**Kick-off: hybrid instant camera for wide film**

People like instant prints, but they waste film on pictures they would not keep. We want a digital instant camera that stores pictures, shows them, offers effects and prints only the chosen ones. It is for travellers and party-goers, who carry it on a strap all day, indoors and out, at 5 to 40 °C. Plan for 300,000 a year and a factory cost of at most 80 dollars without film.

The film is fixed:
- The pack is 115 x 92 x 20 mm and holds ten sheets, each 108 mm wide, 86 mm long and 0.4 mm thick. The image is 99 x 62 mm.
- A sheet leaves lengthways. The developer pod at its head is up to 0.7 mm thick. The paste must be spread through a nominal 0.3 mm gap held shut with 10 to 30 N. Until then, only the side borders may be gripped.
- A slot 51.5 mm from the pack's centreline gives access to the front sheet's tail. Windows in the back let the stack be pressed forward.

Targets:
- Closed, at most 160 mm wide, 145 mm high and 75 mm deep over everything.
- At most 450 g without film.
- Sheet out and camera ready for the next within 20 s.
- 50 prints on a charge, each after 30 s of framing.
- A screen of at least 3 inches.
- Effects set by feel, without menus; a print must take a deliberate act.
- No fogged film in sunlight, even while charging.
- 50 N on either strap point, and a 1 m drop onto a wooden floor.
- USB-C, microSD and a 1/4-20 tripod thread.

We assemble consumer electronics. Our regular suppliers cover machining, sheet metal, castings, rubber, plastics, glass, textiles, springs, circuit boards, coatings and catalogue components.

# The design

## What the film dictates

The sheet must travel straight, because its pod cannot take a bend. With the pack upright and 115 mm across, prints leave at the top. The side borders are (108 − 99)/2 = 4.5 mm wide, so the feed may touch only those. The spreading rollers must open by 0.4 mm when a 0.7 mm pod enters their 0.3 mm gap.

The main loads are 10 to 30 N at the rollers, 50 N at a strap point, and the drop.

## Fitting a printer and a camera into 75 mm

| Choice | Taken | Rejected, and why |
|---|---|---|
| Writing the image | fixed line head, moving sheet | Projected display: a 117 mm diagonal through a 70° lens needs 83 mm of throw |
| Loading | back door | Slot in the base: the springs that press the stack reach 13 mm into the pack and would block it |
| Electronics | in front of the pack | Beside it: 22.5 mm a side, less 14.8 mm for chamber wall, gears, cap and dial, leaves under 8 mm |
| Print power | motor | Hand crank: uneven speed would band the image |
| Motors | one | Two: a second motor and driver add cost |
| Chassis | PC-ABS | Cast aluminium: floor and walls, about 31 cm³, go from 35 to 83 g and use up the mass margin |

From back to front come the screen panel, door, pack, cell and board, shell and lens. The back is also the loading opening, so the 3.5 inch screen rides on the door. One flat cable crosses the hinge.

## One motor, one wheel turn per print

A 15 rpm gear motor carries a double gear. Its 12-tooth row turns a 54-tooth wheel once in 4.5 motor turns, or 18 s. A pin 7 mm off that wheel's centre lifts a claw by 14 mm. This brings the sheet's head 1.7 mm past the feed nip.

The 28-tooth row turns the feed shaft and front spreading roller through 12-tooth gears. The sheet moves π × 5.95 × 28/12 = 43.6 mm per motor turn. While the claw goes home, 2.25 turns carry it 98 mm; it needs 95 mm to clear the last roller.

A 6 N pull on the sheet takes 6 × 2.98 × 28/12 = 42 N mm at the motor. With friction I estimate 77 N mm against 80 rated, and 110 for about a second as the pod bursts. The board limits torque to about 140 N mm.

## Holding the sheet while the pod bursts

The head writes at 101.6 mm height, between the pack and a feed nip at 107.5 mm. The spreading rollers sit 8 mm higher. Knurled brass wheels, 100.2 mm apart, face rubber tyres and grip 3.9 mm of each border of a centred sheet. The feed nip has its own springs, so the pod does not open it.

Each rear axle runs in blocks that butt against the front ones. With the bore play taken up, the spreading axles stand 6.25 mm apart, which leaves 0.30 mm between 5.95 mm rollers. Two springs per axle, at 3.5 N/mm each, give 16 N shut and 19 N on the pod. Pegs stop the blocks after 0.55 mm.

Under 17 N spread along its length, a steel roller sags 5 × 17 × 113.8³/(384 × 193,000 × 61.5) = 0.03 mm. At 4 mm diameter it would sag 0.13 mm, and two such rollers would nearly double the gap.

## Daylight and open covers

The end caps have lips that overlap the shells by about 1 mm. A rib on the door overlaps the chamber wall, a foam strip closes the base, and a 0.075 mm flap shades the exit. The USB-C and card sockets stand in a foam-walled room, meant to let the port stay open while charging.

## Controls found by feel

Two side dials and the lens ring each turn a detented encoder. A folding crank orders the print: the user unfolds it, pushes the left front key and turns the crank within 3 s, yet it only signals. That key has no other task. A lever works a two-stage shutter switch.

## Materials and processes at 300,000 a year

| Pieces | Material | Process and what it asks |
|---|---|---|
| Chassis, front shell, top cover, door, caps, panel, barrel | PC-ABS, for the drop | Moulding: 1.5 mm main walls, draft, side holes on slides; paint on caps and panel |
| Dials, hub, lever, ring, keys, stick cap | ABS | Moulding, paint: dials, hub and ring cored from behind |
| Roller gears, nip gears, claw wheel | PA6-GF30 | Precision moulding: flatted bores, a round one in the claw wheel |
| Motor gear, crank arm | zinc | Die casting: draft; paint on the arm |
| Latch, bearing blocks | acetal | Moulding |
| Rollers, feed shafts | stainless 303 | Turning; only the spreading rollers are ground |
| Capstan wheels | brass | Turning, knurling |
| Tyres | EPDM | Cut from tube |
| Claw; pressure springs | stainless 304; 301 | Progressive stamping, bending |
| Coil springs | spring steel | Coiling |
| Windows | acrylic | Moulding |
| Port cover | TPE | Moulding |
| Seals; flap, covers, tape | foam; PET | Steel-rule die |
| Boards | FR4 | Etching, placing, reflow |

Bought parts are the motor, screen, camera module, exposure head, cell, encoders, switches, USB-C and card sockets, glass, pins, rubber pads, eyelets, tripod nut and screws.

## Building from the rollers outwards

1. Load the feed shafts and rollers with wheels, tyres, blocks and gears, except the rear roller's gear. Slide them into the chassis, push that gear on, add the nip springs and screw on the top cover.
2. Fit head, motor, gears, claw, cell and main board.
3. Lay the door's cable with its cover and foam strip.
4. Build up the front shell and screw it on from inside the chamber.
5. Build the door with panel and latch, plug in its cable and pin it.
6. Fit the caps with their controls. They shut in the hinge pins and keep the upper gears on their flats.

## Check against the brief

| Target | Verdict |
|---|---|
| 160 x 145 x 75 mm | Met: 144.6 x 129.3 x 65.2 mm over dials, lugs, stick and lens |
| 450 g | Estimated at 400 g; to be weighed |
| Film fit | Passage met: 0.7 mm free at each side of the sheet. Grip on the borders only missed: with the sheet fully to one side, its image reaches 50.2 mm from the centreline and the wheels begin at 50.1 mm, so wheels and tyres must become narrower |
| Gap 0.3 mm, 10 to 30 N | Force met: 16 to 19 N. Gap 0.30 mm at the ends and about 0.35 mm at mid-length; spreading and moulding scatter to be tested |
| 20 s | 18 s at rated speed; pod and cold cell to be tested |
| 50 prints | 9.3 kJ/(2.5 W × 48 s) = 77 at room temperature; the reserve is for cold, to be tested |
| 5 to 40 °C | Not shown: besides the cold cell, the cell's temperature while charging at 40 °C has to be worked out |
| 3 inch screen | Met: 3.5 inch |
| Effects by feel, deliberate print | Effects met: dials and ring. Deliberate print met by two acts: the folded crank's hub can still be turned by its rim, so the board takes the crank's turn as an order only within 3 s of a push on the left front key, which faces away from the wearer's body. This adds a step to each print; accidental prints are still to be tested |
| No fogging | To be tested in sun with the port open |
| Strap, 50 N | About 5 MPa beside the eyelet; screws and outward pull to be tested |
| 1 m drop | To be tested; a screw near the middle of the board's upper edge limits its sag |
| USB-C, microSD, 1/4-20 | Met: both sockets sit at the main board's edge, and the 7.2 mm wide port admits a USB-C plug's grip of up to 6.5 mm. The tripod nut lies 2.1 mm above the feet, so its hold on short screws is to be tested |
| 80 dollars | Not costed: pieces and assembly must be priced before release; one motor, moulded bearing blocks and grinding only two rollers serve it |

Weak spots still open:
- The motor runs above its rating while the pod bursts, and the estimated 77 N mm leaves it only 4%: a stronger one is needed.
- In a jam, the claw wheel's teeth come near their strength: they must be wider or of a stronger material.
- The nip gears have a contact ratio of only about 1.0 on a 0.7 mm pod. Scatter can take it below 1, so their tooth form must change.
- The camera module sends its pictures over SPI, which limits the speed of live view; the frame rate is to be worked out.

Weak spots I accept:
- The encoders are bonded, so they are hard to replace.
- The bonded windows' gates must be trimmed to 0.1 mm.

design.py (build123d, millimetres) builds the pieces and their assembly, and ends with product, the parts list, where each made piece names the folder of its shop programs. Its other words: bodies: what moves as one, the first standing still; joins: how the copies of a body hold; joints: a tree, each at 0 in the pose drawn; stops: copies that meet at the end of a range; loops: pins that close a linkage; couples: gears, screws, belts and cables; followers: pushed along until they touch; springs: their two ends; cables: drawn only; order: each copy with the way it comes from, and how far; show: about six seconds of the product at work; along: threaded on before the wire is fixed; bends: pressed aside as the other moves; limbs: a latch, tab or flap that bends as part of its piece; yearly: how many are made in a year; spec: the ratings, loads, sizes and flows of such a product; turn: leaves its place by turning. Part 1 of 3:

FILE: design.py
"""Hybrid instant camera for wide film. The door's face lies on y = 0, the lens looks along +y, prints leave along +z."""
from math import acos, atan2, cos, degrees, pi, radians, sin, sqrt, tan

from build123d import *
from build123d import SkipClean


# Body
HALF, TOP, FOOT = 69.35, 124.3, 0.3
DEPTH = 44
WALL, DRAFT, SEAM, PLAY = 1.5, 0.6, 0.15, 0.1
CAP_X = HALF - 5.7
SHELL_X = CAP_X - SEAM
LIP_X, LIP_Y, LIP_IN, LIP_T = CAP_X - 1.2, 2, 1.85, 0.95  # the caps' lips lap shells and door
TOP_R, HINGE_R, FRONT_R = 8, 4, 5
SEAM_Z = 115.3  # between door and top cover
SPLIT_Y, SKIRT_Y = 20, 9.4  # where the front shell begins, above and below
EXIT_W, EXIT_Y, EXIT_T = 114, 27, 0.9  # print slot, and the shell's wall beside it
FOOT_X, LUG, LUG_R, LUG_W, EYELET_D = 62.3, (17, 126.2), 3.1, 3.4, 3
RELIEF_X, RELIEF_Z, RELIEF_W, RELIEF_DEEP = 3.7, 2.2, 0.6, 0.18  # woven relief: cell and groove
SCREW_D, PILOT, CLEAR, BOSS, FLANGE = 2, 1.6, 2.3, 4.2, 5.6  # thread-forming screws
SMALL_D, SMALL_PILOT, SMALL_CLEAR = 1.4, 1.1, 1.6  # the same for key board, pressure springs and stems, where the plastic is shallow or slim
POST = 3.8  # guide posts under flanged screws

# Door
HINGE = (HINGE_R, FOOT + HINGE_R)
PIN_D, PIN_L, EAR_D, KNUCKLE_X, DOOR_OPEN = 2, 16, 4.4, 59.7, 107
SILL_Y, SILL_Z, HOOD_Z = (8.9, 10.3), FOOT + WALL + 0.3, (7.8, 9)  # they close the base round the hinge
OVERTRAVEL = 0.3  # the door can be pushed in so far past the place where the bolt shoots
PANEL_W, PANEL_TOP, PANEL_R, PANEL_SEAM_Z = 94.5, 104, 6.5, 3.2
PANEL_H = 8
SCREEN_Z, WINDOW, WINDOW_R, PICTURE = 70, (84, 56.6), 3, (74.5, 50)
WINDOW_T, TAPE_T, LEDGE_T, LCD = 1, 0.2, 1, (83, 55, 2.5)
LCD_Y = -PANEL_H + WINDOW_T + TAPE_T + LEDGE_T
KEY_D, KEY_PITCH, KEY_Z = 5, 12.1, 29.7
KEYS = [(-15.8 + k * KEY_PITCH, KEY_Z) for k in range(5)]
STICK, STICK_D, SURROUND_D = (-31, 31.5), 7.8, 12
KEY_L, KEY_FLOAT, KEY_TRAVEL, LOW_SWITCH, TALL_SWITCH, STICK_STEM, STICK_TILT = 2.9, 0.3, 0.25, 1.5, 7, 2, 5
BOARD_T = 1
KEY_BOARD_Y = -PANEL_H + KEY_L + LOW_SWITCH  # the side that carries the switches
KEY_BOARD_SCREWS = [(x, 22) for x in (-24, 6, 35)]
PANEL_SCREWS = [(s * 44.1, z) for s in (-1, 1) for z in (14, 92)]
NOTCH_W, NOTCH_Z, GRIP_W, GRIP_H = 16.4, 109.1, 15, 2.5
LATCH_TRAVEL, LATCH_W, LATCH_T, LATCH_SEAT_Z, LATCH_POSTS = 2.5, 42, 2.4, 104.6, [(-17, 108), (17, 108)]
LATCH_POST_Y, LATCH_SPRING_Y, LATCH_SPRINGS, BOLT_H = 5.5, 2.9, (-11, 11), 1.8
RETURN_SPRING = dict(wire=0.3, outer=2.6, active_coils=8, free_length=8.5, fitted_length=6.4)
LEAF_Z, LEAF_HOLES = (31, 75), (-4, 4)
LEAF_T, LEAF_W, LEAF_BASE, LEAF_R, LEAF_ANGLE, LEAF_TOE = 0.2, 10, 7, 2, 29, 2
DOOR_GATE = (0, 100)  # a post under the panel, clear of the screen
FLEX_X, FLEX_W, HATCH_Z, HATCH, COVER = 16, 8, 16.5, (13, 8), (17, 12, 0.2)  # the door's cable, the hatch over its socket, and their covers
PACK_SWITCH, PACK_SWITCH_W, PACK_SWITCH_FREE = (-22, 15), 4.5, 1.4  # place, width, and how far the pack presses it

# Dials, crank and port
DIAL, CRANK, DIAL_D, DIAL_H = (5.9, 83.4), (24, 26.2), 22, 4.8
DIAL_X, CRANK_X, WELL_T = 67.5, 65.1, 1.2  # floors of their wells
STUD_D, STUD_H, DIAL_STUDS = 1, 0.3, 60
STEM_D, STEM_L, FLAT, ENCODER_D, ENCODER_H = 4.4, 2.35, 0.4, 12, 2.6
HUB_FLAT = 10.45  # from the axis to the flat that carries the hub's gate, inside the well
HUB_H, ARM_W, ARM_T, ARM_PIVOT, KNOB_AT, ARM_PIN_D, ARM_PIN_L = 7, 5.8, 2.9, 7.6, 7.9, 1, 10
ARM_BED, ARM_HEEL, ARM_SWING = HUB_H + PLAY - ARM_T, 1.2, 174.4
ARM_PAD, ARM_PAD_AT, ARM_PAD_PRESS = (3, 1), 8, 0.25  # rubber under the arm's heel
PORT, PORT_SIZE, PORT_GRIP_Z = (35.7, 42.5), (7.2, 37), 25.6
PORT_X, USB_Z, CARD_Z, TETHER_Z, TETHER_D, TETHER_PULL = (67, 66.3), 32, 48, 58.2, 1.6, 6  # floor of the port, its sockets and the cover's tail

# Film path
SHEET, PACK = (108, 0.4, 86), (115, 20, 92)
PACK_Z, FLOOR_Y, STACK_Y = 7, 23.5, 16.5
FILM_Y = FLOOR_Y - 1.2
BACK_Y = FLOOR_Y + WALL  # front of the chamber's floor
CHAMBER_X, CHAMBER_Z = PACK[0] / 2 + 0.3, (PACK_Z - 0.2, PACK_Z + PACK[2] + 0.3)
SIDE_X = CHAMBER_X + WALL
APRON_Y, APRON_Z, APRON_SCREWS = 7.3, CHAMBER_Z[1] + 1.6, [(-44, 103.1), (44, 103.1)]
ROLLER_D, ROLLER_X, JOURNAL_D, JOURNAL_FLAT, END_CHAMFER, WHEEL_W = 5.95, 54.5, 3, 2.5, 0.2, 4.4
FEED_D, SEAT_D, SEAT_X, TYRE_W = 4.2, 3.5, ROLLER_X - WHEEL_W, 4
CAPSTAN, TYRE, SEAT_TIGHT = (ROLLER_D, SEAT_D), (6.3, 3.2), 0.02  # outside and bore; the fitted tyres just clear the capstans
FEED_Z, SPREAD_Z, NIP_YIELD = 107.5, 115.5, 0.55
NIP, JOURNAL_PLAY = ROLLER_D + 0.3, 0.15  # between the axles when shut: the sheet lifts the rear ones, and so bears the springs
BLOCK_W = NIP - JOURNAL_PLAY  # the blocks butt in pairs, and the journals bear on the far sides of their bores
BLOCK_H, BLOCK_X, BLOCK_NOTCH = 6.4, (54.7, 57.6, 59.1), 0.6
FRONT_Y, BAY_Z, BAY_TOP = FILM_Y + (ROLLER_D + SHEET[1]) / 2, (FEED_Z + SPREAD_Z) / 2, TOP - 2.5
REAR_Y, NIP_Y = FRONT_Y - NIP, FRONT_Y - NIP / 2
BAY_Y, SHADE_Y = NIP_Y + BLOCK_W, FRONT_Y + ROLLER_D / 2 + 0.2
NIP_SPRING = dict(wire=0.5, outer=3.6, active_coils=6, free_length=10.4, fitted_length=NIP_Y - BLOCK_W + BLOCK_NOTCH - APRON_Y - WALL)
NIP_SPRINGS = [(s * 57.3, z) for z in (FEED_Z, SPREAD_Z) for s in (-1, 1)]
FLAP = (EXIT_W - 0.6, 11, 0.075)
FLAP_Y = SPLIT_Y + 0.2 + FLAP[1] / 2
FLAP_ROOT = EXIT_Y - FLAP_Y - 0.2
HEAD_Z, HEAD_Y, HEAD_SCREWS = 101.6, 30, [(-37, 94.5), (37, 94.5)]
SHADE_Z = (HEAD_Z + 2.4, BAY_TOP - PLAY)

# Drive
MODULE, PRESSURE, SHIFT, BACKLASH = 0.5, radians(20), 0.2, 0.05
PINION, MOTOR_TEETH, WHEEL_TEETH = 12, 28, 54
NIP_GEAR = dict(count=10, shift=0.33, module=0.6, pressure=radians(14.5), height=(1.1, 1.45))  # long teeth, in mesh while the 0.7 mm pod passes
GEAR_X, GEAR_W, WHEEL_X, WHEEL_T = 59.7, 2.7, 62.7, 2.4
GEAR_BORE = (JOURNAL_D + 0.05, JOURNAL_FLAT + 0.05)  # the gears slide onto their flats; the claw wheel and the caps keep them there
MOTOR_X, MOTOR_APART, MOTOR_SEAT = 56.6, 9, 14.2
MOTOR = (FRONT_Y + sqrt((MODULE * (MOTOR_TEETH + PINION) / 2) ** 2 - (BAY_Z - FEED_Z) ** 2), BAY_Z)
CLAW_Y, THROW, CLAW_PIN, CLAW_PIN_L, WHEEL_STUD = 25.5, 7, 3, 2, 4.2
WHEEL = (CLAW_Y, BAY_Z - sqrt((MODULE * (WHEEL_TEETH + PINION) / 2) ** 2 - (MOTOR[0] - CLAW_Y) ** 2))
CLAW_X, CLAW_T, CLAW_POSTS = 65.3, 0.8, (36, 68)
CLAW_GUIDES = ((3.4, 4.4), (POST, POST + 0.2))  # post and slot: the claw swings about the upper one, 1 mm each way at its hook
CLAW_EYE, EYE_HOLE, ANCHOR_Y = (CLAW_Y - 6.5, 38), 1.4, 5.4
CLAW_SPRING = dict(wire=0.3, outer=2.8, active_coils=20, free_length=7.9, fitted_length=10.8)  # holds the hook on the sheet with 0.5 to 1.2 N
DUCT, DUCT_Y, DUCT_Z, FENCE_Z = (3.4, 5.4), (12.2, 32), 76, (62, 89.2)  # for the left dial's leads
HOOK_X, HOOK_H, HOOK_TOOTH, BRIDGE_Y, BRIDGE_H = 51.5, 2, 0.35, 29.2, 7
STACK_Z = PACK_Z + (PACK[2] - SHEET[2]) / 2  # the tails of the waiting sheets
TAIL_Z = STACK_Z - 0.8 + 2 * THROW  # the claw stands at the top of its stroke, the sheet's head in the feed nip

# Front and electronics
LENS_PANEL_W, LENS_PANEL_Y, LENS_PANEL_Z, LENS_Z, LENS_H, RING_H = 83, 47, (38, 124.8), 74, 7.8, 6.2
RING_D, RING_STEM, RING_FLAT, RING_ENCODER_D, BARREL_D, BARREL_SCREWS, CAMERA, GLASS_D = 58, 31, 1.2, 42, 26, (-9, 9), 8.5, 18
FLASH, MIRROR, EYE_D = (26, 112), (-26, 112), 11
GLASS_T, MIRROR_T, GLASS_SINK = 0.5, 1, 0.6  # cover glass and mirror lie so far behind their rims
GLASS_SEAT, CAMERA_SEAT, MIRROR_Y = LENS_H - GLASS_SINK - GLASS_T, LENS_H - GLASS_SINK - WALL, LENS_PANEL_Y - GLASS_SINK - MIRROR_T
FLASH_SEAL, STRIP, SQUEEZE = (11, 5, 3), (2 * LIP_X + 0.8, 5, 4), 0.29  # foam against stray light
PORT_SEAL_X, PORT_SEAL_Z, PORT_SEAL_W, PORT_SEAL_T = (-67, -41), (20, 64.3), 4, 4
STRIP_Z = FOOT + WALL + PLAY + (1 - SQUEEZE) * STRIP[2]
FRONT_KEYS = [(-30, 28), (36, 28)]
SHUTTER, FINGER_AT, FINGER, SHUTTER_SWING, PAD = (49, 56), 7, (3, 2.6), 14, (3, 2)
FINGER_X, FINGER_Z, SHUTTER_SPRING_Y = SHUTTER[0] + FINGER_AT, SHUTTER[1] - FINGER[1] / 2, DEPTH - WALL - 1.4
RELEASE_Z = FINGER_Z - PAD[1] - 4.7
TRIPOD_Y, NUT = 33.4, (11.1, 4.8)  # square nut 1/4-20 UNC
MAIN_Y = DEPTH - KEY_L - TALL_SWITCH  # the side of the main board that carries the parts
MAIN_X, MAIN_Z = (-66.2, 60), (19, 80)
PORT_SEAL_Y = MAIN_Y + (1 - SQUEEZE) * PORT_SEAL_T
MAIN_SCREWS = [(-47.6, 27.5), (-50, 67.5), (50, 24), (52, 70), (11.5, 76.5)]
CHASSIS_GATE = (0, 86)  # a post between main board and exposure head
TOWER_Y, SHELL_SCREWS = 36, [(-48, 88), (48, 88), (-30, 13), (30, 13)]
CAP_SCREW_X, REAR_SCREWS, LUG_SCREW, FRONT_SCREWS = 65, [(13.5, 13.5), (6, 98.4)], (12, 120), [(39.6, 12), (39.6, 84)]  # into chassis, top cover and front shell
CAP_SCREWS, SIDE_BOSS_X = [(CAP_SCREW_X, at) for at in REAR_SCREWS] + [(LIP_X, at) for at in (LUG_SCREW, *FRONT_SCREWS)], 56
CELL, CELL_AT, HOME_SENSOR = (41.5, 6, 30), (-4, 50), (-58, 11)
SOCKETS = {"cell": (-4, 23), "motor": (-46, 76), "head": (40, 74), "camera": (4, 60), "door": (FLEX_X, 25), "ring": (-33, 68),
           "left dial": (-54, DUCT_Z), "right dial": (55.5, 76), "crank": (55.5, 36), "screen": (14.5, 35.8), "keys": (FLEX_X, HATCH_Z)}

X, Y, Z = Vector(1, 0, 0), Vector(0, 1, 0), Vector(0, 0, 1)
CUT = Mode.SUBTRACT
UP = (Align.CENTER, Align.CENTER, Align.MIN)
LEAN = tan(radians(DRAFT))


def side(x):
    """Sketch plane with coordinates (y, z)."""
    return Plane.YZ.offset(x)


def rear(y):
    """Sketch plane with coordinates (x, z); it faces the user."""
    return Plane.XZ.offset(-y)


def span(size, middle=0):
    return middle - size / 2, middle + size / 2


def rib(x, y, z, along=None, mode=Mode.ADD):
    """A block between limits. Along the given axis it narrows by the draft, from the first limit to the second."""
    k = 2 if along is None else [X, Y, Z].index(along)
    limits, axes = [x, y, z] * 2, [X, Y, Z] * 2
    root, tip = limits[k]
    with BuildSketch(Plane([root if i == k else sum(limits[i]) / 2 for i in range(3)], axes[k + 1], axes[k] * (tip - root))) as section:
        Rectangle(*(abs(b - a) for a, b in limits[k + 1:k + 3]))
    extrude(section.sketch, abs(tip - root), taper=0 if along is None else DRAFT, mode=mode)


def peg(at, way, d, length, mode=Mode.ADD):
    """A boss or round pocket with 1 degree of draft."""
    with Locations(Plane(at, z_dir=way)):
        Cone(d / 2, d / 2 - length * tan(radians(1)), length, align=UP, mode=mode)


def pin(at, way, d, length, mode=Mode.ADD):
    with Locations(Plane(at, z_dir=way)):
        Cylinder(d / 2, length, align=UP, mode=mode)


def bore(at, way, d, length):
    pin(at, way, d, length, CUT)


def boss(at, way, length, depth, d=BOSS, pilot=PILOT):
    """A screw boss, with its pilot hole from the tip."""
    peg(at, way, d, length)
    peg(Vector(at) + way * length, -way, pilot + 0.1, depth, CUT)


def flatted(d, over, start, end, mode=Mode.ADD, taper=0):
    """A stem or bore along z that measures `over` across its flat, which faces +y."""
    with BuildSketch(Plane.XY.offset(start)) as section:
        Circle(d / 2)
        with Locations((0, over)):
            Rectangle(d, d, mode=CUT)
    extrude(section.sketch, end - start, taper=taper, mode=mode)


def stud(d=STUD_D):
    """One stud of a grip, sunk a little into its face."""
    with BuildPart(mode=Mode.PRIVATE) as one:
        with Locations((0, 0, -0.05)):
            Cone(d / 2, 0.12, STUD_H + 0.05, align=UP)
    return one.part


def groove(length):
    with BuildPart(mode=Mode.PRIVATE) as vee:
        with BuildSketch(Plane.YZ):
            Polygon((0, -RELIEF_DEEP), (RELIEF_W / 2, 0.03), (-RELIEF_W / 2, 0.03), align=None)
        extrude(amount=length / 2, both=True)
    return vee.solid()


def woven(part, low, high, free=lambda x, z: True):
    """Cuts the woven relief. Heights are measured along the rear face, and run on round its two bends."""
    slant, upright = groove(3.1), groove(0.9)
    grooves = []
    for column in range(-34, 35):
        for row in range(round(2 * low / RELIEF_Z), round(2 * high / RELIEF_Z)):
            x, z, slanted = column * RELIEF_X / 2, row * RELIEF_Z / 2, (column + row) % 2 == 0
            if free(x, z):
                flat = min(max(z, HINGE[1]), TOP - TOP_R - PLAY)
                r = TOP_R if z > flat else HINGE_R
                place = Pos(x, r, flat) * Rot(X=-degrees((z - flat) / r)) * Location(rear(-r))
                grooves.append(place * Rot(Z=(-30 if column % 2 else 30) if slanted else 90) * (slant if slanted else upright))
    bands = [band for k in range(-9, 10) for band in (part & Pos(0.7 + 2 * k * RELIEF_X) * Box(2 * RELIEF_X, 400, 400)).solids()]
    with SkipClean():  # the skin stays in upright bands, each with few grooves
        return Part(bands[0].fuse(*bands[1:]).cut(*grooves).solids())

# ---------------------------------------------------------------- body

def make_chassis():
    low, high = CHAMBER_Z
    under, front = low - WALL, MOTOR[0] + 5.3
    with BuildPart() as chassis:
        rib(span(2 * SIDE_X), (BACK_Y, WALL + OVERTRAVEL), (under, high + WALL), Y)
        for s in (-1, 1):  # side walls of the roller bay, with a slot for each nip
            rib((s * CHAMBER_X, s * SIDE_X), (BACK_Y, REAR_Y - 4.2), (high - 2, BAY_TOP), Y)
            rib((s * CHAMBER_X, s * SIDE_X), (BACK_Y, DUCT_Y[1]), (31, BAY_TOP), Y)
            for z in (FEED_Z, SPREAD_Z):
                rib((s * 56, s * 60), (0, BAY_Y), span(BLOCK_H + 2 * PLAY, z), mode=CUT)
            ear = (s * (SHELL_X - PIN_L - 1.5), s * (KNUCKLE_X - 0.2))
            pin((ear[0], *HINGE), s * X, EAR_D, abs(ear[1] - ear[0]))
            rib(ear, span(EAR_D, HINGE[0]), (HINGE[1], under + 0.5))
            hood = (s * (SIDE_X - 0.6), s * (SHELL_X - PLAY))  # over the door's knuckle
            rib(hood, (WALL + OVERTRAVEL, SILL_Y[1]), HOOD_Z)
            rib(hood, SILL_Y, (under, HOOD_Z[1]))
        rib(span(2 * (SHELL_X - PLAY)), SILL_Y, (under + 0.5, SILL_Z), Z)  # the sill laps the shell's skirt, and backs the foam strip
        rib(span(2 * (LIP_X - SEAM)), (SILL_Y[1] - 0.2, SILL_Y[1] + STRIP[1] + 0.2), (STRIP_Z, under + 0.7))  # seat of the strip
        rib(span(2 * CHAMBER_X + 0.4), (WALL, FLOOR_Y), (low - 0.2, high + 0.2), Y, CUT)  # film chamber
        rib(span(SHEET[0] + 5), (FILM_Y - 1, BACK_Y), (high - 0.2, high + 2), mode=CUT)  # way out for the sheet
        rib(span(2 * CHAMBER_X + 1), (SHADE_Y, SHADE_Y + 0.9), SHADE_Z)  # shades the roller bay, and is thinner behind the motor
        rib((-12, CHAMBER_X + 0.5), (SHADE_Y, SHADE_Y + WALL), SHADE_Z)
        rib((0.9 - HOOK_X, -HOOK_X - CLAW_PIN_L - 0.7), (FLOOR_Y - 1, BACK_Y), (low + 0.1, TAIL_Z + 3), mode=CUT)  # claw slit
        rib(span(100), (FLOOR_Y, BACK_Y), (SILL_Z, low - 1))  # light baffle
        rib(span(COVER[0], FLEX_X), (SILL_Y[1] + STRIP[1] - COVER[1], SILL_Y[1]), (STRIP_Z, under + 0.5))  # channel for the door's cable
        rib(span(COVER[0] + 0.4, FLEX_X), (0, FLOOR_Y), (0, STRIP_Z), mode=CUT)
        rib(span(FLEX_W, FLEX_X), (0, BACK_Y), (0, under), mode=CUT)
        rib(span(WALL), (BACK_Y, TRIPOD_Y - NUT[0] / 2 - PLAY), (2.6, 6), Y)  # keeps the tripod nut in its pocket
        for s in (-1, 1):
            bore((s * SHELL_X, *HINGE), -s * X, PIN_D + PLAY, PIN_L)
            for at in REAR_SCREWS:
                boss((s * (SIDE_X - 0.5), *at), s * X, CAP_SCREW_X - SIDE_X + 0.5, 5.4, 4.4)
        for x, z in APRON_SCREWS:
            rib(span(BOSS + 0.4, x), span(4, BAY_Y), span(BOSS + 0.4, z), mode=CUT)  # lets the mould reach the boss
            rib(span(WALL, x), (FILM_Y - 1, APRON_Y + WALL), (high + 1, z - 1), Y)
            boss((x, FILM_Y - 1, z), -Y, FILM_Y - 1 - APRON_Y - WALL, 7)
        for x, z in HEAD_SCREWS:
            boss((x, BACK_Y, z), Y, HEAD_Y - BACK_Y, 5.6)
        for x, z in MAIN_SCREWS:
            boss((x, BACK_Y, z), Y, MAIN_Y - BOARD_T - BACK_Y, 7.5)
        peg((FLASH[0], BACK_Y, 88), Y, 2.4, MAIN_Y - BOARD_T - BACK_Y)  # backs the board's tab under the flash
        peg((CHASSIS_GATE[0], BACK_Y, CHASSIS_GATE[1]), Y, 3.2, front - BACK_Y)
        for x, z in SHELL_SCREWS:  # towers that sink the shell's screws below the floor
            peg((x, BACK_Y, z), Y, 7.4, TOWER_Y - BACK_Y)
            peg((x, FLOOR_Y, z), Y, 4.8, TOWER_Y - WALL - FLOOR_Y, CUT)
            bore((x, TOWER_Y, z), -Y, CLEAR, WALL)
        rib((-SIDE_X, -MOTOR_X - 0.05), (BAY_Y, front), span(MOTOR_SEAT, BAY_Z), Y)  # motor seat, with a level land
        rib((-CHAMBER_X, -MOTOR_X), span(2.8, MOTOR[0]), span(13, BAY_Z))
        bore((-SIDE_X, *MOTOR), X, 4.2, 3)
        for z in span(MOTOR_APART, BAY_Z):
            bore((-SIDE_X, MOTOR[0], z), X, 1.8, 3)
            bore((-SIDE_X, MOTOR[0], z), X, 3.5, SIDE_X - MOTOR_X - 1.6)
        boss((0.5 - SIDE_X, *WHEEL), -X, WHEEL_X + 1.5 - SIDE_X, 4.6, WHEEL_STUD)
        for z, (post, _) in zip(CLAW_POSTS, CLAW_GUIDES):  # the claw slides on these shoulders
            peg((0.5 - SIDE_X, CLAW_Y, z), -X, 5.6, CLAW_X - PLAY + 0.5 - SIDE_X)
            boss((PLAY - CLAW_X, CLAW_Y, z), -X, CLAW_T + 2 * PLAY, 7, post)
        peg((0.5 - SIDE_X, ANCHOR_Y, CLAW_EYE[1]), -X, 3.2, CLAW_X - 1.2 + 0.5 - SIDE_X)  # anchor of the claw's spring, whose loop the cap keeps on
        pin((1.2 - CLAW_X, ANCHOR_Y, CLAW_EYE[1]), -X, 1.6, HALF - WALL - CLAW_X + 0.9)
        fence = (0.5 - SIDE_X, -CLAW_X - CLAW_T)  # a fence and a duct keep the dial's leads and their slack from the drive
        rib(fence, (DUCT_Y[0], DUCT_Y[0] + 1.1), FENCE_Z, X)
        rib(fence, (LIP_Y + LIP_T + 0.3, DUCT_Y[0] + 1), (FENCE_Z[1] - 1.1, FENCE_Z[1]), X)
        rib((0.5 - SIDE_X, -SIDE_X - DUCT[0] - 1.2), DUCT_Y, span(DUCT[1] + 2.4, DUCT_Z), X)
        for y in DUCT_Y:
            rib((0.1 - SIDE_X, -SIDE_X - DUCT[0]), (y, BACK_Y), span(DUCT[1], DUCT_Z), Y, CUT)
    return chassis.part


def side_boss(s, at, wall):
    """A boss for a screw of a cap, on a web that reaches the place `wall`."""
    (y, z), (to_y, to_z) = at, wall
    rib((s * SIDE_BOSS_X, s * LIP_X), (y, to_y) if to_y != y else span(1.2, y), (z, to_z) if to_z != z else span(1.2, z))
    boss((s * SIDE_BOSS_X, *at), s * X, LIP_X - SIDE_BOSS_X, 5.4, BOSS + 0.2)


def make_top_cover():
    lip, front = SEAM_Z + SEAM, APRON_Y + WALL
    crown, within = TOP - PLAY, LIP_X - SEAM
    with BuildPart() as cover:
        with BuildSketch(side(0)) as section:
            Polygon((0, 100), (SPLIT_Y - SEAM, 100), (SPLIT_Y - SEAM, TOP + 0.01), (TOP_R, crown), (0, crown), align=None)
            fillet(section.vertices().group_by(Axis.X)[0].sort_by(Axis.Y)[-1], TOP_R - 0.01)
            with BuildSketch(mode=CUT) as room:
                Polygon((WALL, 99), (SPLIT_Y, 99), (SPLIT_Y, crown - WALL + 0.13), (WALL, crown - WALL - 0.07), align=None)
                fillet(room.vertices().group_by(Axis.X)[0].sort_by(Axis.Y)[-1], TOP_R - WALL)
            Polygon((0, 99), (WALL, 99), (WALL, lip), (0, lip), align=None, mode=CUT)
        extrude(amount=SHELL_X, both=True)
        rib(span(2 * SHELL_X), (SPLIT_Y, -1), (90, 130), Y, Mode.INTERSECT)
        with BuildPart():  # the step laps the door's edge, and its apron carries the screws and the nip springs
            with BuildSketch(side(0)):
                Polygon((1, lip), (LIP_Y, lip), (LIP_Y, lip - 1.2), (APRON_Y, lip - 1.3), (APRON_Y, APRON_Z), (front, APRON_Z),
                        (front, lip + 1.2), (1, lip + 1.3), align=None)
            extrude(amount=within, both=True)
            rib(span(LATCH_W + 1), (0, WALL + LATCH_T + 0.6), (lip - 2, lip), Y, CUT)
        rib(span(GRIP_W + 1), (WALL, front), (lip - 1.5, lip + 2), mode=CUT)  # keeper for the latch
        with BuildPart():  # the exit flap lies on this tongue at its edge and both ends
            rib(span(2 * within), (5, EXIT_Y + 1.3), (TOP - 2.3, TOP - EXIT_T), Y)
            rib(span(SHEET[0] + 1.8), (EXIT_Y + 2, FILM_Y - 0.8), (SEAM_Z, TOP), Y, CUT)
        for x, z in APRON_SCREWS:
            bore((x, APRON_Y, z), Y, CLEAR, WALL)
        for x, z in NIP_SPRINGS:  # these guide the nip springs and stop the blocks
            peg((x, front, z), Y, 2.4, NIP_SPRING["fitted_length"] - NIP_YIELD)
        for s in (-1, 1):
            rib(span(1.2, s * NIP_SPRINGS[1][0]), (1, front), (lip + 1, SPREAD_Z + 1.9), Y)
            side_boss(s, LUG_SCREW, (LUG_SCREW[0], TOP - 1.2))
    return woven(cover.part, lip, crown + 3.5)


def encoder_seat(place, d, depth):
    """Holes for an encoder's two pegs and three pins."""
    with Locations(place):
        with PolarLocations(d / 2 - 1.3, 2, -45, 180):
            Cylinder(0.8, 2 * WELL_T, mode=CUT)
        with Locations((1.3 - d / 2, 0)):
            Box(1.2, 4.4, 2 * depth, mode=CUT)


def on_front(x, z, y=DEPTH):
    return Location(Plane((x, y, z), X, Y))


def on_side(s, x, at):
    """On the right (s = 1) or left side: z points out and x up."""
    return Location(Plane((s * x, *at), Z, s * X))


LENS = on_front(0, LENS_Z, LENS_PANEL_Y)


def shell_form(inset):
    """The front shell's outside, or the room that lies `inset` within it."""
    low, high = LENS_PANEL_Z
    with BuildPart(mode=Mode.PRIVATE) as form:
        rib(span(2 * SHELL_X), (SKIRT_Y, DEPTH - inset), (FOOT + inset, TOP + PLAY - inset), Y)
        fillet(form.edges().group_by(Axis.Y)[-1].filter_by(Axis.X), FRONT_R - inset)
        with BuildPart() as panel:
            with BuildSketch(on_front(0, (low + high - 0.4 * inset) / 2, EXIT_Y)):
                RectangleRounded(LENS_PANEL_W - 2 * inset, high - low - 2.4 * inset, 8 - inset)
            extrude(amount=LENS_PANEL_Y - EXIT_Y - inset, taper=DRAFT)
            fillet(panel.edges().group_by(Axis.Y)[-1], 2 - inset)
    return form.part


def exit_z(y):
    """Height of the shell's underside beside the print slot."""
    return TOP + PLAY - EXIT_T - (y - SKIRT_Y) * LEAN


def port_ribs(x, top, inward, along):
    """Ribs that squeeze the two arms of the port's seal; the cap's lap the shell's."""
    for z in span(PORT_SEAL_Z[1] - PORT_SEAL_Z[0] - PORT_SEAL_W - 2 * inward, sum(PORT_SEAL_Z) / 2):
        rib(x, (top, PORT_SEAL_Y), span(1.1, z), along)


def make_front_shell():
    inside, floor = DEPTH - WALL, FOOT + WALL
    seat_z = FINGER_Z - RETURN_SPRING["fitted_length"]
    with BuildPart() as shell:
        add(shell_form(0))
        with BuildPart(mode=CUT):
            add(shell_form(WALL))
            rib(span(NUT[0] + 3), (DEPTH, TRIPOD_Y - 6), (0, floor + NUT[1] + 2), Y, CUT)  # housing of the tripod nut
        rib(span(2 * HALF), (0, SPLIT_Y), (SEAM_Z, TOP + 1), mode=CUT)
        rib(span(EXIT_W), (0, EXIT_Y), (SEAM_Z, TOP + 1), mode=CUT)  # exit slot
        with BuildSketch(side(0)):  # rebate for the flap and the top cover's tongue, and the skirt's lead-in for the foam strip
            end = FLAP_Y + FLAP[1] / 2 + 0.2
            Polygon((0, SEAM_Z), (end, SEAM_Z), (end, exit_z(end)), (0, exit_z(0)), align=None)
            Polygon((SKIRT_Y, FOOT + 0.5), (SKIRT_Y + 2.2, floor + 0.1), (SKIRT_Y, floor + 0.1), align=None)
        extrude(amount=HALF, both=True, mode=CUT)
        back = PORT_SEAL_X[1] - PORT_SEAL_W / 2
        port_ribs((SEAM - LIP_X, back), inside, -0.65, Y)
        rib(span(1.1, back), (inside, PORT_SEAL_Y), (PORT_SEAL_Z[0] + 0.8, PORT_SEAL_Z[1] - 0.8), Y)
        for s in (-1, 1):
            for y, z in FRONT_SCREWS:
                side_boss(s, (y, z), (inside, z))
            rib(span(1.9, s * FOOT_X), (SKIRT_Y + 1, DEPTH - FRONT_R - 1), (FOOT + 1, 0), Z)
        rib(span(NUT[0] + 0.5), (TRIPOD_Y - 6, TRIPOD_Y + NUT[0] / 2 + PLAY), (floor + 0.16, floor + NUT[1] + 0.6), Y, CUT)
        rib(span(NUT[0] - 2), (TRIPOD_Y, inside - 1), (floor + 1.5, floor + NUT[1]), Y, CUT)
        bore((0, TRIPOD_Y, 0), Z, 6.8, 3)
        for x, z in SHELL_SCREWS:
            boss((x, inside, z), -Y, inside - TOWER_Y, 6)
        for x, z in FRONT_KEYS:
            bore((x, DEPTH, z), -Y, KEY_D + 0.3, WALL)
        for x in BARREL_SCREWS:
            bore((x, LENS_PANEL_Y, LENS_Z), -Y, CLEAR, WALL)
        bore(LENS.position, -Y, 10, WALL)  # for the camera's cable
        encoder_seat(LENS, RING_ENCODER_D, WALL)
        behind, tube = (FLASH[0], LENS_PANEL_Y - WALL, FLASH[1]), LENS_PANEL_Y - WALL - MAIN_Y - (1 - SQUEEZE) * FLASH_SEAL[2]
        peg(behind, -Y, EYE_D + 2.6, 1)  # ledge of the flash window, and a tube that keeps its daylight from the film
        peg(behind, -Y, 8, tube)
        peg(Vector(behind) - Y * tube, Y, 5.6, tube, CUT)
        bore(behind, Y, EYE_D + 0.2, WALL)
        peg((MIRROR[0], LENS_PANEL_Y - WALL, MIRROR[1]), -Y, EYE_D + 2.6, 1.3)  # floor of the mirror's pocket
        bore((MIRROR[0], MIRROR_Y, MIRROR[1]), Y, EYE_D + PLAY, GLASS_SINK + MIRROR_T)
        peg((SHUTTER[0], inside, SHUTTER[1]), -Y, 7.2, STEM_L - WALL - SEAM)
        bore((SHUTTER[0], DEPTH, SHUTTER[1]), -Y, STEM_D + 0.35, 4)
        drop = (FINGER_AT + FINGER[0] / 2) * sin(radians(SHUTTER_SWING))  # the slot's ends stop the lever
        rib(span(FINGER[0] + 1.6, FINGER_X), (inside, DEPTH), (FINGER_Z - drop, FINGER_Z + FINGER[1]), mode=CUT)
        rib(span(5.2, FINGER_X), (inside, inside - 3), (seat_z - 1.2, FINGER_Z - 3))  # cup for the lever's spring
        rib(span(RETURN_SPRING["outer"] + 0.3, FINGER_X), (inside, inside - 3), (seat_z, FINGER_Z), mode=CUT)
        rib(span(5.2, FINGER_X), (inside, MAIN_Y + 1), (RELEASE_Z - 1.3, RELEASE_Z), Y)  # takes the push on the release switch
    return shell.part


def cap_outline(back, inset):
    """The body's section (y, z), drawn in by `back` at the rear and by `inset` elsewhere."""
    low, high = FOOT + inset, TOP - inset
    with BuildSketch(mode=Mode.PRIVATE) as outline:
        Polygon((back, low), (DEPTH - inset, low), (DEPTH - inset, high), (back, high), align=None)
        fillet(outline.vertices().group_by(Axis.X)[-1], FRONT_R - inset)
        fillet(outline.vertices().sort_by_distance((0, TOP))[0], TOP_R - inset)
        fillet(outline.vertices().sort_by_distance((0, 0))[0], HINGE_R - inset)
    return outline.sketch


def lip_outline(inset):
    """The outside of a cap's lip, or what lies `inset` within it. It steps over the hood of the hinge."""
    with BuildSketch(mode=Mode.PRIVATE) as outline:
        add(cap_outline(LIP_Y + inset, LIP_IN + inset))
        Rectangle(SILL_Y[1] + SEAM + inset, HOOD_Z[1] + SEAM + inset, align=Align.MIN, mode=CUT)
    return outline.sketch


def eyelet_barrel():
    """The eyelet's outside within the lug, as flared."""
    with BuildPart(mode=Mode.PRIVATE) as barrel:
        with BuildSketch(Plane.XZ):
            r = EYELET_D / 2
            Polygon((0, 0), (r, 0), (r, LUG_W - 0.4), (r + 0.4, LUG_W), (0, LUG_W), align=None)
        revolve(axis=Axis.Z)
    return barrel.part


def side_cap(s, wells):
    """The right (s = 1) or left cap, with a well at each (floor, centre)."""
    out, inside = s * X, HALF - WALL
    with BuildPart() as cap:
        extrude(side(s * CAP_X) * cap_outline(0, 0), s * (HALF - CAP_X), taper=DRAFT)
        fillet(cap.faces().sort_by(Axis((0, 0, 0), out))[-1].edges(), 0.8)
        extrude(side(s * CAP_X) * lip_outline(0), s * (LIP_X - CAP_X))
        extrude(side(s * LIP_X) * lip_outline(LIP_T), s * (inside - LIP_X), taper=DRAFT, mode=CUT)
        rib((s * CAP_X, s * inside), (LIP_Y, SILL_Y[1] - 0.3), (FOOT + 2.2, HOOD_Z[1] - 0.3), X, CUT)
        with BuildPart() as lug:
            with BuildSketch(side(s * CAP_X)):
                with Locations((LUG[0], LUG[1] - 0.4)):
                    SlotCenterToCenter(0.8, 2 * LUG_R, rotation=90)
            extrude(amount=s * LUG_W, taper=DRAFT)
            fillet(lug.edges().filter_by(Plane.YZ), 0.8)
        with Locations(on_side(s, CAP_X, LUG)):
            add(eyelet_barrel(), mode=CUT)
        with BuildPart():  # the dial's housing stands out behind, and slopes away from the door
            peg((s * CAP_X, *DIAL), out, DIAL_D + 0.2, DIAL_X - CAP_X)
            with BuildSketch(Plane.XY):
                Polygon((s * CAP_X, 0), (s * (CAP_X + 2.2), -5.5), (s * HALF, -5.5), (s * HALF, 1), (s * CAP_X, 1), align=None)
            extrude(amount=TOP, both=True, mode=Mode.INTERSECT)
        for floor, at in wells:
            with BuildPart():
                peg((s * (inside + 0.1), *at), -out, DIAL_D + 3, inside + 0.1 - floor + WELL_T)
                rib(span(2 * HALF), (-DEPTH, 1), (0, TOP), mode=CUT)
            peg((s * HALF, *at), -out, DIAL_D + 0.6, HALF - floor, CUT)
            peg((s * floor, *at), -out, 6.8, STEM_L - SEAM)
            bore((s * floor, *at), -out, STEM_D + 0.35, STEM_L)
            encoder_seat(on_side(s, floor, at), ENCODER_D, WELL_T)
        for x, at in CAP_SCREWS:
            with BuildPart():
                peg((s * (inside + 0.1), *at), -out, 6.6, inside + 0.1 - x)
                extrude(side(0) * lip_outline(0), HALF, both=True, mode=Mode.INTERSECT)
            peg((s * HALF, *at), -out, 4.2, HALF - x - WALL, CUT)
            bore((s * x, *at), out, CLEAR, WALL)
        rib((s * (inside + 0.1), s * (CAP_X + 0.1)), span(1.2, HINGE[0]), (2.2, HINGE[1] + 1), X)  # shuts the hinge pin in
        rib((s * (inside + 0.1), s * 60.5), (LIP_Y + 0.2, APRON_Y), span(1.2, BAY_Z), X)  # backs the top cover's apron against the nip springs
        rib((s * (inside + 0.1), s * WHEEL_X), span(10, FILM_Y), span(1, SPREAD_Z + 2.2), X)  # keeps the upper gears on their flats
    return cap.part


def make_right_cap():
    return side_cap(1, [(DIAL_X, DIAL), (CRANK_X, CRANK)])

def make_left_cap():
    w, h = PORT_SIZE
    with BuildPart() as cap:
        add(side_cap(-1, [(DIAL_X, DIAL)]))
        floor, edge = (-x for x in PORT_X)
        rib((WALL - HALF, edge), (PORT[0] - w / 2 - 1.3, DEPTH - WALL), span(h + 2.6, PORT[1]))  # the port's walls meet the board and its foam seal
        rib((edge, edge + 1.1), (MAIN_Y - BOARD_T - 1.2, MAIN_Y - BOARD_T - PLAY), span(h + 2.6, PORT[1]))
        port_ribs((WALL - HALF, 2 - LIP_X), DEPTH - LIP_IN - 0.3, 0.65, X)
        with BuildSketch(side(-HALF)):  # opening for a USB-C plug and a microSD card
            with Locations(PORT):
                RectangleRounded(w, h, 1.5)
        extrude(amount=HALF + floor, mode=CUT)
        rib((floor, edge), (MAIN_Y - PLAY, PORT[0] + w / 2 - 0.5), (USB_Z - 6.5, CARD_Z + 7.5), mode=CUT)
        bore((floor, PORT[0], TETHER_Z), X, TETHER_D + PLAY, 1)
        with BuildSketch(side(-HALF)):
            with Locations(PORT):
                RectangleRounded(w + 2.3, h + 2.3, 2.6)
        extrude(amount=0.9, mode=CUT)
    return cap.part


def make_port_cover():
    w, h = PORT_SIZE
    with BuildPart() as cover:
        with BuildSketch():
            RectangleRounded(h + 2, w + 2, 2.5)
        extrude(amount=-0.9)
        with BuildSketch():
            RectangleRounded(h + 0.4, w + 0.4, 1.7)
        extrude(amount=-2.2)
        tail, barb = (TETHER_Z - PORT[1], 0), PORT_X[1] - HALF - TETHER_PULL  # it hangs and swings aside on a barbed tail
        pin((*tail, 0), -Z, TETHER_D, -barb)
        with Locations(Plane((*tail, barb), z_dir=-Z)):
            Cone(TETHER_D / 2 + 0.4, 0.6, 2, align=UP)
        with BuildSketch(Plane.XZ):  # ribbed finger grip
            with Locations((PORT_GRIP_Z - PORT[1], 0)):
                Rectangle(3.4, 0.8)
                with Locations((0, 0.4)), GridLocations(0.85, 0, 4, 1):
                    Trapezoid(0.8, 0.5, 65, align=(Align.CENTER, Align.MIN))
        extrude(amount=2.5, both=True)
    return cover.part


# ---------------------------------------------------------------- door

def make_door():
    top, low, high = SEAM_Z - SEAM, *CHAMBER_Z
    behind, backing = KEY_BOARD_Y + BOARD_T, LCD_Y + LCD[2] + 0.4
    with BuildPart() as door:
        with BuildSketch(side(0)):
            with Locations(HINGE):
                Circle(HINGE_R)
                Circle(HINGE_R - WALL, mode=CUT)
                Rectangle(HINGE_R, HINGE_R, align=Align.MAX, mode=Mode.INTERSECT)
            Polygon((0, HINGE[1]), (WALL, HINGE[1]), (WALL, top), (0, top), align=None)
        extrude(amount=SHELL_X, both=True)
        for s in (-1, 1):  # rear feet, in line with the shell's, and knuckles
            rib(span(1.9, s * FOOT_X), (2.4, HINGE[0]), (0, FOOT + 1))
            pin((s * KNUCKLE_X, *HINGE), s * X, 6, SHELL_X - KNUCKLE_X)
            rib((s * KNUCKLE_X, s * SHELL_X), (1, HINGE[0]), (HINGE[1], HINGE[1] + 3))
            bore((s * KNUCKLE_X, *HINGE), s * X, PIN_D + 0.2, SHELL_X - KNUCKLE_X)
        with BuildSketch(rear(0)):
            with Locations((0, NOTCH_Z + 5)):
                RectangleRounded(NOTCH_W, 10, 1.4)
        extrude(amount=-WALL, mode=CUT)
        with BuildSketch(rear(WALL)):  # light trap
            with Locations((0, (low + high + 1) / 2)):
                RectangleRounded(2 * CHAMBER_X - 0.8, high - low - 2.2, 2)
                RectangleRounded(2 * CHAMBER_X - 3, high - low - 4.4, 0.9, mode=CUT)
        extrude(amount=-1.7)
        for x, z in LATCH_POSTS:
            boss((x, WALL, z), Y, LATCH_POST_Y - WALL, 4.5, POST)
        for x in LATCH_SPRINGS:
            rib(span(RETURN_SPRING["outer"], x), (WALL, WALL + 2.8), (LATCH_SEAT_Z - 1.2, LATCH_SEAT_Z))
        for z, y in zip(LEAF_Z, (behind, backing)):  # ribs that back the key board and the screen
            rib(span(74), (0, y), span(1, z), Y)
            for x in LEAF_HOLES:
                peg((x, 0, z), -Y, 3.2, -y)
                bore((x, WALL, z), -Y, SMALL_PILOT, WALL - y)
        peg((DOOR_GATE[0], 0, DOOR_GATE[1]), -Y, 2.4, -backing)
        for x, z in PANEL_SCREWS:
            bore((x, 0, z), Y, CLEAR, WALL)
        rib(span(FLEX_W, FLEX_X), (0, WALL), (HINGE[1], STRIP_Z + 0.8), mode=CUT)  # the cable passes above the lip
        rib(span(COVER[0] + 0.6, FLEX_X), (HINGE[0] - 1.1, HINGE[0]), (0, HINGE[1]), mode=CUT)
        rib(span(HATCH[0], FLEX_X), (0, WALL), span(HATCH[1], HATCH_Z), mode=CUT)  # here it is plugged into the key board
        x, z = PACK_SWITCH  # a collar shades the hole for the pack switch
        rib(span(PACK_SWITCH_W + 2.8, x), (0, behind + PLAY), span(PACK_SWITCH_W + 2.8, z), Y)
        rib(span(PACK_SWITCH_W + 0.6, x), (behind, WALL), span(PACK_SWITCH_W + 0.6, z), Y, CUT)
    beside_panel = lambda x, z: abs(x) > PANEL_W / 2 - 1.5 or z > PANEL_TOP - 1.5 - max(0, abs(x) - PANEL_W / 2 + PANEL_R)
    return woven(door.part, 1, top + 1, beside_panel)


def panel_form(inset):
    """The rear panel's outside, or the room that lies `inset` within it."""
    with BuildPart(mode=Mode.PRIVATE) as form:
        with BuildSketch(rear(2)) as outline:
            with Locations((0, (PANEL_TOP + FOOT) / 2)):
                Rectangle(PANEL_W - 2 * inset, PANEL_TOP - FOOT - 2 * inset)
            fillet(outline.vertices().group_by(Axis.Y)[-1], PANEL_R - inset)
        extrude(amount=PANEL_H + 2 - inset, taper=DRAFT)
        fillet(form.edges().group_by(Axis.Y)[0].sort_by(Axis.Z)[0], PANEL_H - inset - 0.2)
        fillet(form.edges().group_by(Axis.Y)[0].sort_by(Axis.Z)[-1], 0.6)
        split(bisect_by=rear(0))
    return form.part


def make_rear_panel():
    face, inside = -PANEL_H, WALL - PANEL_H
    with BuildPart() as panel:
        add(panel_form(0))
        rib(span(PANEL_W + 1), (face, 0.25 - sqrt(PANEL_H ** 2 - (PANEL_H + FOOT - PANEL_SEAM_Z) ** 2)), span(0.25, PANEL_SEAM_Z), mode=CUT)  # seam
        add(panel_form(WALL), mode=CUT)
        rib(span(WINDOW[0] + 2.4), (inside, LCD_Y), span(WINDOW[1] + 2.4, SCREEN_Z))
        for z in span(LCD[1] + 1.3, SCREEN_Z):  # the screen lies between these
            rib(span(20), (LCD_Y, LCD_Y + 1.2), span(1, z))
        for size, r, depth in (((WINDOW[0] + 0.2, WINDOW[1] + 0.2), WINDOW_R + 0.1, WINDOW_T + TAPE_T), ((PICTURE[0] + 1, PICTURE[1] + 1), 0.5, 3)):
            with BuildSketch(rear(face)):
                with Locations((0, SCREEN_Z)):
                    RectangleRounded(*size, r)
            extrude(amount=-depth, mode=CUT)
        peg((STICK[0], face, STICK[1]), -Y, SURROUND_D, 0.9)
        fillet(panel.edges().group_by(Axis.Y)[0], 0.7)
        bore((STICK[0], face - 1, STICK[1]), Y, STICK_D + 1.6, WALL + 1)
        for x, z in KEYS:
            bore((x, face, z), Y, KEY_D + 0.3, WALL)
        for x, z in PANEL_SCREWS:
            boss((x, inside, z), Y, -inside, 5.4)
        for x, z in KEY_BOARD_SCREWS:
            boss((x, inside, z), Y, KEY_BOARD_Y - inside, 3.6, 3.2, SMALL_PILOT)
    return panel.part


def make_window():
    with BuildPart() as window:
        with BuildSketch():
            RectangleRounded(*WINDOW, WINDOW_R)
        extrude(amount=WINDOW_T)
    return window.part


def make_window_tape():
    with BuildPart() as tape:
        with BuildSketch():
            RectangleRounded(*WINDOW, WINDOW_R)
            Rectangle(*PICTURE, mode=CUT)
        extrude(amount=TAPE_T)
    return tape.part


def make_key():
    with BuildPart() as key:
        with BuildSketch(Plane.XZ) as section:  # dished cap, flange and pip
            r, flange = KEY_D / 2, -WALL - KEY_FLOAT
            Polygon((0, -KEY_L), (1, -KEY_L), (1, flange - 0.8), (r + 0.7, flange - 0.8), (r + 0.7, flange), (r, flange), (r, 0.8), (r - 0.7, 0.8), (r - 1.1, 0.5), (0, 0.5), align=None)
            fillet(section.vertices().group_by(Axis.Y)[-1].sort_by(Axis.X)[-1], 0.4)
        revolve(axis=Axis.Z)
    return key.part


def make_stick_cap():
    with BuildPart() as cap:
        peg((0, 0, 0), Z, STICK_D, 2.4)
        fillet(cap.edges().group_by(Axis.Z)[-1], 0.5)
        bore((0, 0, 2.4), -Z, STICK_D - 1.8, STUD_H)
        with Locations(*[(1.1 * (i + j % 2 / 2), 0.95 * j, 2.4 - STUD_H) for i in range(-3, 3) for j in range(-2, 3) if (i + j % 2 / 2) ** 2 + 0.75 * j * j < 4.5]):
            add(stud())
        peg((0, 0, 0), -Z, 4.6, 1.4)
        rib(span(STICK_STEM + PLAY), span(STICK_STEM + PLAY), (-1.4, 0.6), mode=CUT)
    return cap.part


def make_latch():
    back, top = WALL + PLAY, SEAM_Z - 0.2
    front, seat = back + LATCH_T, LATCH_SEAT_Z + RETURN_SPRING["fitted_length"]
    with BuildPart() as latch:
        rib(span(LATCH_W), (back, front), (LATCH_SEAT_Z, top))
        with BuildSketch(side(0)):  # bolt with its ramp
            Polygon((back, top), (front, top), (back + 0.6, top + BOLT_H), (back, top + BOLT_H), (WALL, top + 1), (WALL, top + 0.3), align=None)
        extrude(amount=GRIP_W / 2, both=True)
        with BuildSketch(rear(back)) as grip:
            with Locations((0, top - GRIP_H / 2)):
                Rectangle(GRIP_W, GRIP_H)
            fillet(grip.vertices().group_by(Axis.Y)[0], 0.8)
        extrude(amount=back + 0.3)
        with Locations(*[Plane((1.1 * (i - 6 + row % 2 / 2), -0.3, top - 0.45 - 0.8 * row), X, -Y) for row in range(3) for i in range(13 - row % 2)]):
            add(stud(0.85))
        for width, mode in ((POST + 2.6, Mode.ADD), (POST + 0.4, CUT)):  # guide slots between raised rails
            with BuildSketch(rear(back)):
                with Locations(*[(x, z + LATCH_TRAVEL / 2) for x, z in LATCH_POSTS]):
                    SlotCenterToCenter(LATCH_TRAVEL - 0.4, width, rotation=90)
            extrude(amount=back + 2 * PLAY - LATCH_POST_Y, mode=mode)
        for x in LATCH_SPRINGS:  # a slot for each spring, and a tongue inside it
            rib(span(RETURN_SPRING["outer"] + 0.4, x), (back, front), (LATCH_SEAT_Z, seat), mode=CUT)
            rib(span(1.2, x), span(1.2, LATCH_SPRING_Y), (seat - 3, seat))
    return latch.part


def leaf_arm():
    """Length of the straight part of each arm of the pressure spring."""
    a = radians(LEAF_ANGLE)
    return (STACK_Y - WALL - (2 * LEAF_R + LEAF_T) * (1 - cos(a)) - LEAF_T) / sin(a)


def make_pressure_spring():
    with BuildPart() as leaf:
        with BuildSketch(Plane.XZ):
            with BuildLine():
                base = Line((0, LEAF_T / 2), (LEAF_BASE, LEAF_T / 2))
                root = JernArc(base @ 1, base % 1, LEAF_R + LEAF_T / 2, LEAF_ANGLE)
                arm = PolarLine(root @ 1, leaf_arm(), LEAF_ANGLE)
                foot = JernArc(arm @ 1, arm % 1, LEAF_R + LEAF_T / 2, -2 * LEAF_ANGLE)
                PolarLine(foot @ 1, LEAF_TOE, -LEAF_ANGLE)
            trace(line_width=LEAF_T)
            mirror(about=Plane.YZ)
        extrude(amount=LEAF_W / 2, both=True)
        for x in LEAF_HOLES:
            bore((x, 0, 0), Z, SMALL_CLEAR, LEAF_T)
    return leaf.part


# ---------------------------------------------------------------- controls

def keyed_stem(top):
    """The stem that passes through an encoder and its well's floor, with the pilot hole for a flanged screw."""
    flatted(STEM_D, STEM_D - FLAT, -STEM_L, top)
    bore((0, 0, -STEM_L), Z, SMALL_PILOT, 4.8)


def make_dial():
    r = DIAL_D / 2 - STUD_H
    with BuildPart() as dial:
        with BuildSketch(Plane.XZ):
            Polygon((0, DIAL_H), (0, DIAL_H - 1.3), (r - 1.8, DIAL_H - 1.3), (r - 1.3, DIAL_H - 2), (r - 1.25, 0.2), (r, 0.2), (r, DIAL_H - 1.3), (r - 1.3, DIAL_H), align=None)
        revolve(axis=Axis.Z)
        for row in range(3):
            with Locations((0, 0, 0.85 + row)), PolarLocations(r, DIAL_STUDS, row * 180 / DIAL_STUDS):
                add(stud(), rotation=(0, 90, 0))
        keyed_stem(DIAL_H - 1)
    return dial.part


def make_crank_hub():
    r, bed = DIAL_D / 2, ARM_BED
    rim, brow = (r, HALF - CRANK_X + 0.2), (r - 1.2, HUB_H - 0.75)
    with BuildPart() as hub:
        with BuildSketch(Plane.XZ):
            with BuildLine():
                Polyline(brow, rim, (r + 0.05, 0.2), (r - 1.25, 0.2), (r - 1.3, bed - 1.4), (0, bed - 1.4), (0, HUB_H))
                TangentArc((0, HUB_H), brow, tangent=(1, 0))
            make_face()
        revolve(axis=Axis.Z)
        with BuildPart():  # towards the pivot the crown runs on level, which leaves 1 mm over the pin
            with BuildSketch(Plane.XZ.offset(1)):
                with BuildLine():
                    ThreePointArc((-brow[0], brow[1]), (0, HUB_H), brow)
                    Line(brow, (-brow[0], brow[1]))
                make_face()
            extrude(amount=r)
            with Locations((0, 0, brow[1])):
                Cone(brow[0], brow[0] - 0.6, 0.9, align=UP, mode=Mode.INTERSECT)
        rib(span(ARM_W + 0.2), span(DIAL_D + 1), (bed, HUB_H), mode=CUT)  # the arm folds into this channel
        bore((0, KNOB_AT, bed), -Z, 4.2, 3.2)
        rib(span(5), (-ENCODER_D / 2 - 0.3, 0.6 - r), (bed - 1.3, bed - 2))  # floor under the pad
        rib(span(7), (1.2 - HUB_FLAT, 1 - r), (bed - 1.3, 0.2))  # the skirt keeps its wall behind the flat
        rib(span(DIAL_D), (-HUB_FLAT, -DIAL_D), (HUB_H, 0), Z, CUT)
        bore((0, -ARM_PAD_AT, bed), -Z, ARM_PAD[0] + 0.4, ARM_PAD[1] - ARM_PAD_PRESS)
        bore((-r, -ARM_PIVOT, bed + ARM_HEEL), X, ARM_PIN_D + PLAY, r + ARM_PIN_L / 2)
        keyed_stem(bed - 1)
    return hub.part


def make_crank_arm():
    bed = ARM_BED
    with BuildPart() as arm:
        with BuildSketch(side(0)) as section:
            with Locations((-ARM_PIVOT, bed + ARM_HEEL)):
                Circle(ARM_HEEL)
            with BuildLine():
                Polyline((DIAL_D / 2 - 0.3, HUB_H - 0.5), (DIAL_D / 2 - 0.3, bed), (-ARM_PIVOT, bed), (-ARM_PIVOT, bed + 2 * ARM_HEEL))
                ThreePointArc((-ARM_PIVOT, bed + 2 * ARM_HEEL), (2, HUB_H + PLAY), (DIAL_D / 2 - 0.3, HUB_H - 0.5))
            make_face()
        extrude(amount=ARM_W / 2, both=True)
        peg((0, KNOB_AT, bed), -Z, 3.2, 2.8)  # knob
        fillet(arm.edges().group_by(Axis.Z)[0], 0.8)
        bore((-ARM_W, -ARM_PIVOT, bed + ARM_HEEL), X, ARM_PIN_D, 2 * ARM_W)
    return arm.part


def make_shutter_lever():
    with BuildPart() as lever:
        with BuildSketch(Plane.XY.offset(0.2)):
            Circle(5.5)
            with Locations((5, 0)):
                SlotCenterToCenter(10, 7)
        extrude(amount=3)
        rib((6.5, 12), span(2), (3.2, 7.5), Z)  # finger rest
        fillet(lever.edges().group_by(Axis.Z)[-1], 0.8)
        rib(span(FINGER[0], FINGER_AT), span(FINGER[1]), (0.2, MAIN_Y + 0.6 - DEPTH), Z)
        pin((0, 0, 0.2), -Z, STEM_D, STEM_L + 0.2)
        bore((0, 0, -STEM_L), Z, SMALL_PILOT, 4.6)
    return lever.part


def make_lens_ring():
    web = ENCODER_H + 0.4
    with BuildPart() as ring:
        peg((0, 0, 0.2), Z, RING_D, RING_H - 0.2)
        with Locations((0, 0, 0.2)), PolarLocations(RING_D / 2 - 0.15, 60):  # grip ribs
            Cone(0.6, 0.5, RING_H - 1, align=UP)
        peg((0, 0, 0.2), Z, RING_D - 3, web - 0.2, CUT)
        peg((0, 0, RING_H), -Z, RING_D - 3, RING_H - web - WALL, CUT)
        flatted(RING_STEM, RING_STEM - RING_FLAT, 0.2, web)
        bore((0, 0, 0), Z, BARREL_D + 0.45, 6)
    return ring.part


def make_lens_barrel():
    under, inside, seat = ENCODER_H + 0.6 + WALL, LENS_H - WALL, CAMERA_SEAT
    with BuildPart() as barrel:
        peg((0, 0, under), Z, RING_D - 4.2, LENS_H - under)
        chamfer(barrel.edges().group_by(Axis.Z)[-1], 0.8)
        peg((0, 0, under), Z, RING_D - 7.2, inside - under, CUT)
        peg((0, 0, inside), -Z, BARREL_D + 0.2, inside)
        peg((0, 0, 0), Z, BARREL_D - 3, seat, CUT)
        for x in BARREL_SCREWS:
            boss((x, 0, seat), -Z, seat, seat)
            rib((x * 1.15, x * 1.35), span(1.2), (seat, 0), Z)
        rib(span(CAMERA + 2.2), span(CAMERA + 2.2), (seat, seat - 2.5))
        rib(span(CAMERA + 0.2), span(CAMERA + 0.2), (seat, seat - 2.5), mode=CUT)
        bore((0, 0, seat), Z, 6.4, WALL)
        bore((0, 0, GLASS_SEAT), Z, GLASS_D + 0.2, GLASS_SINK + GLASS_T)
    return barrel.part
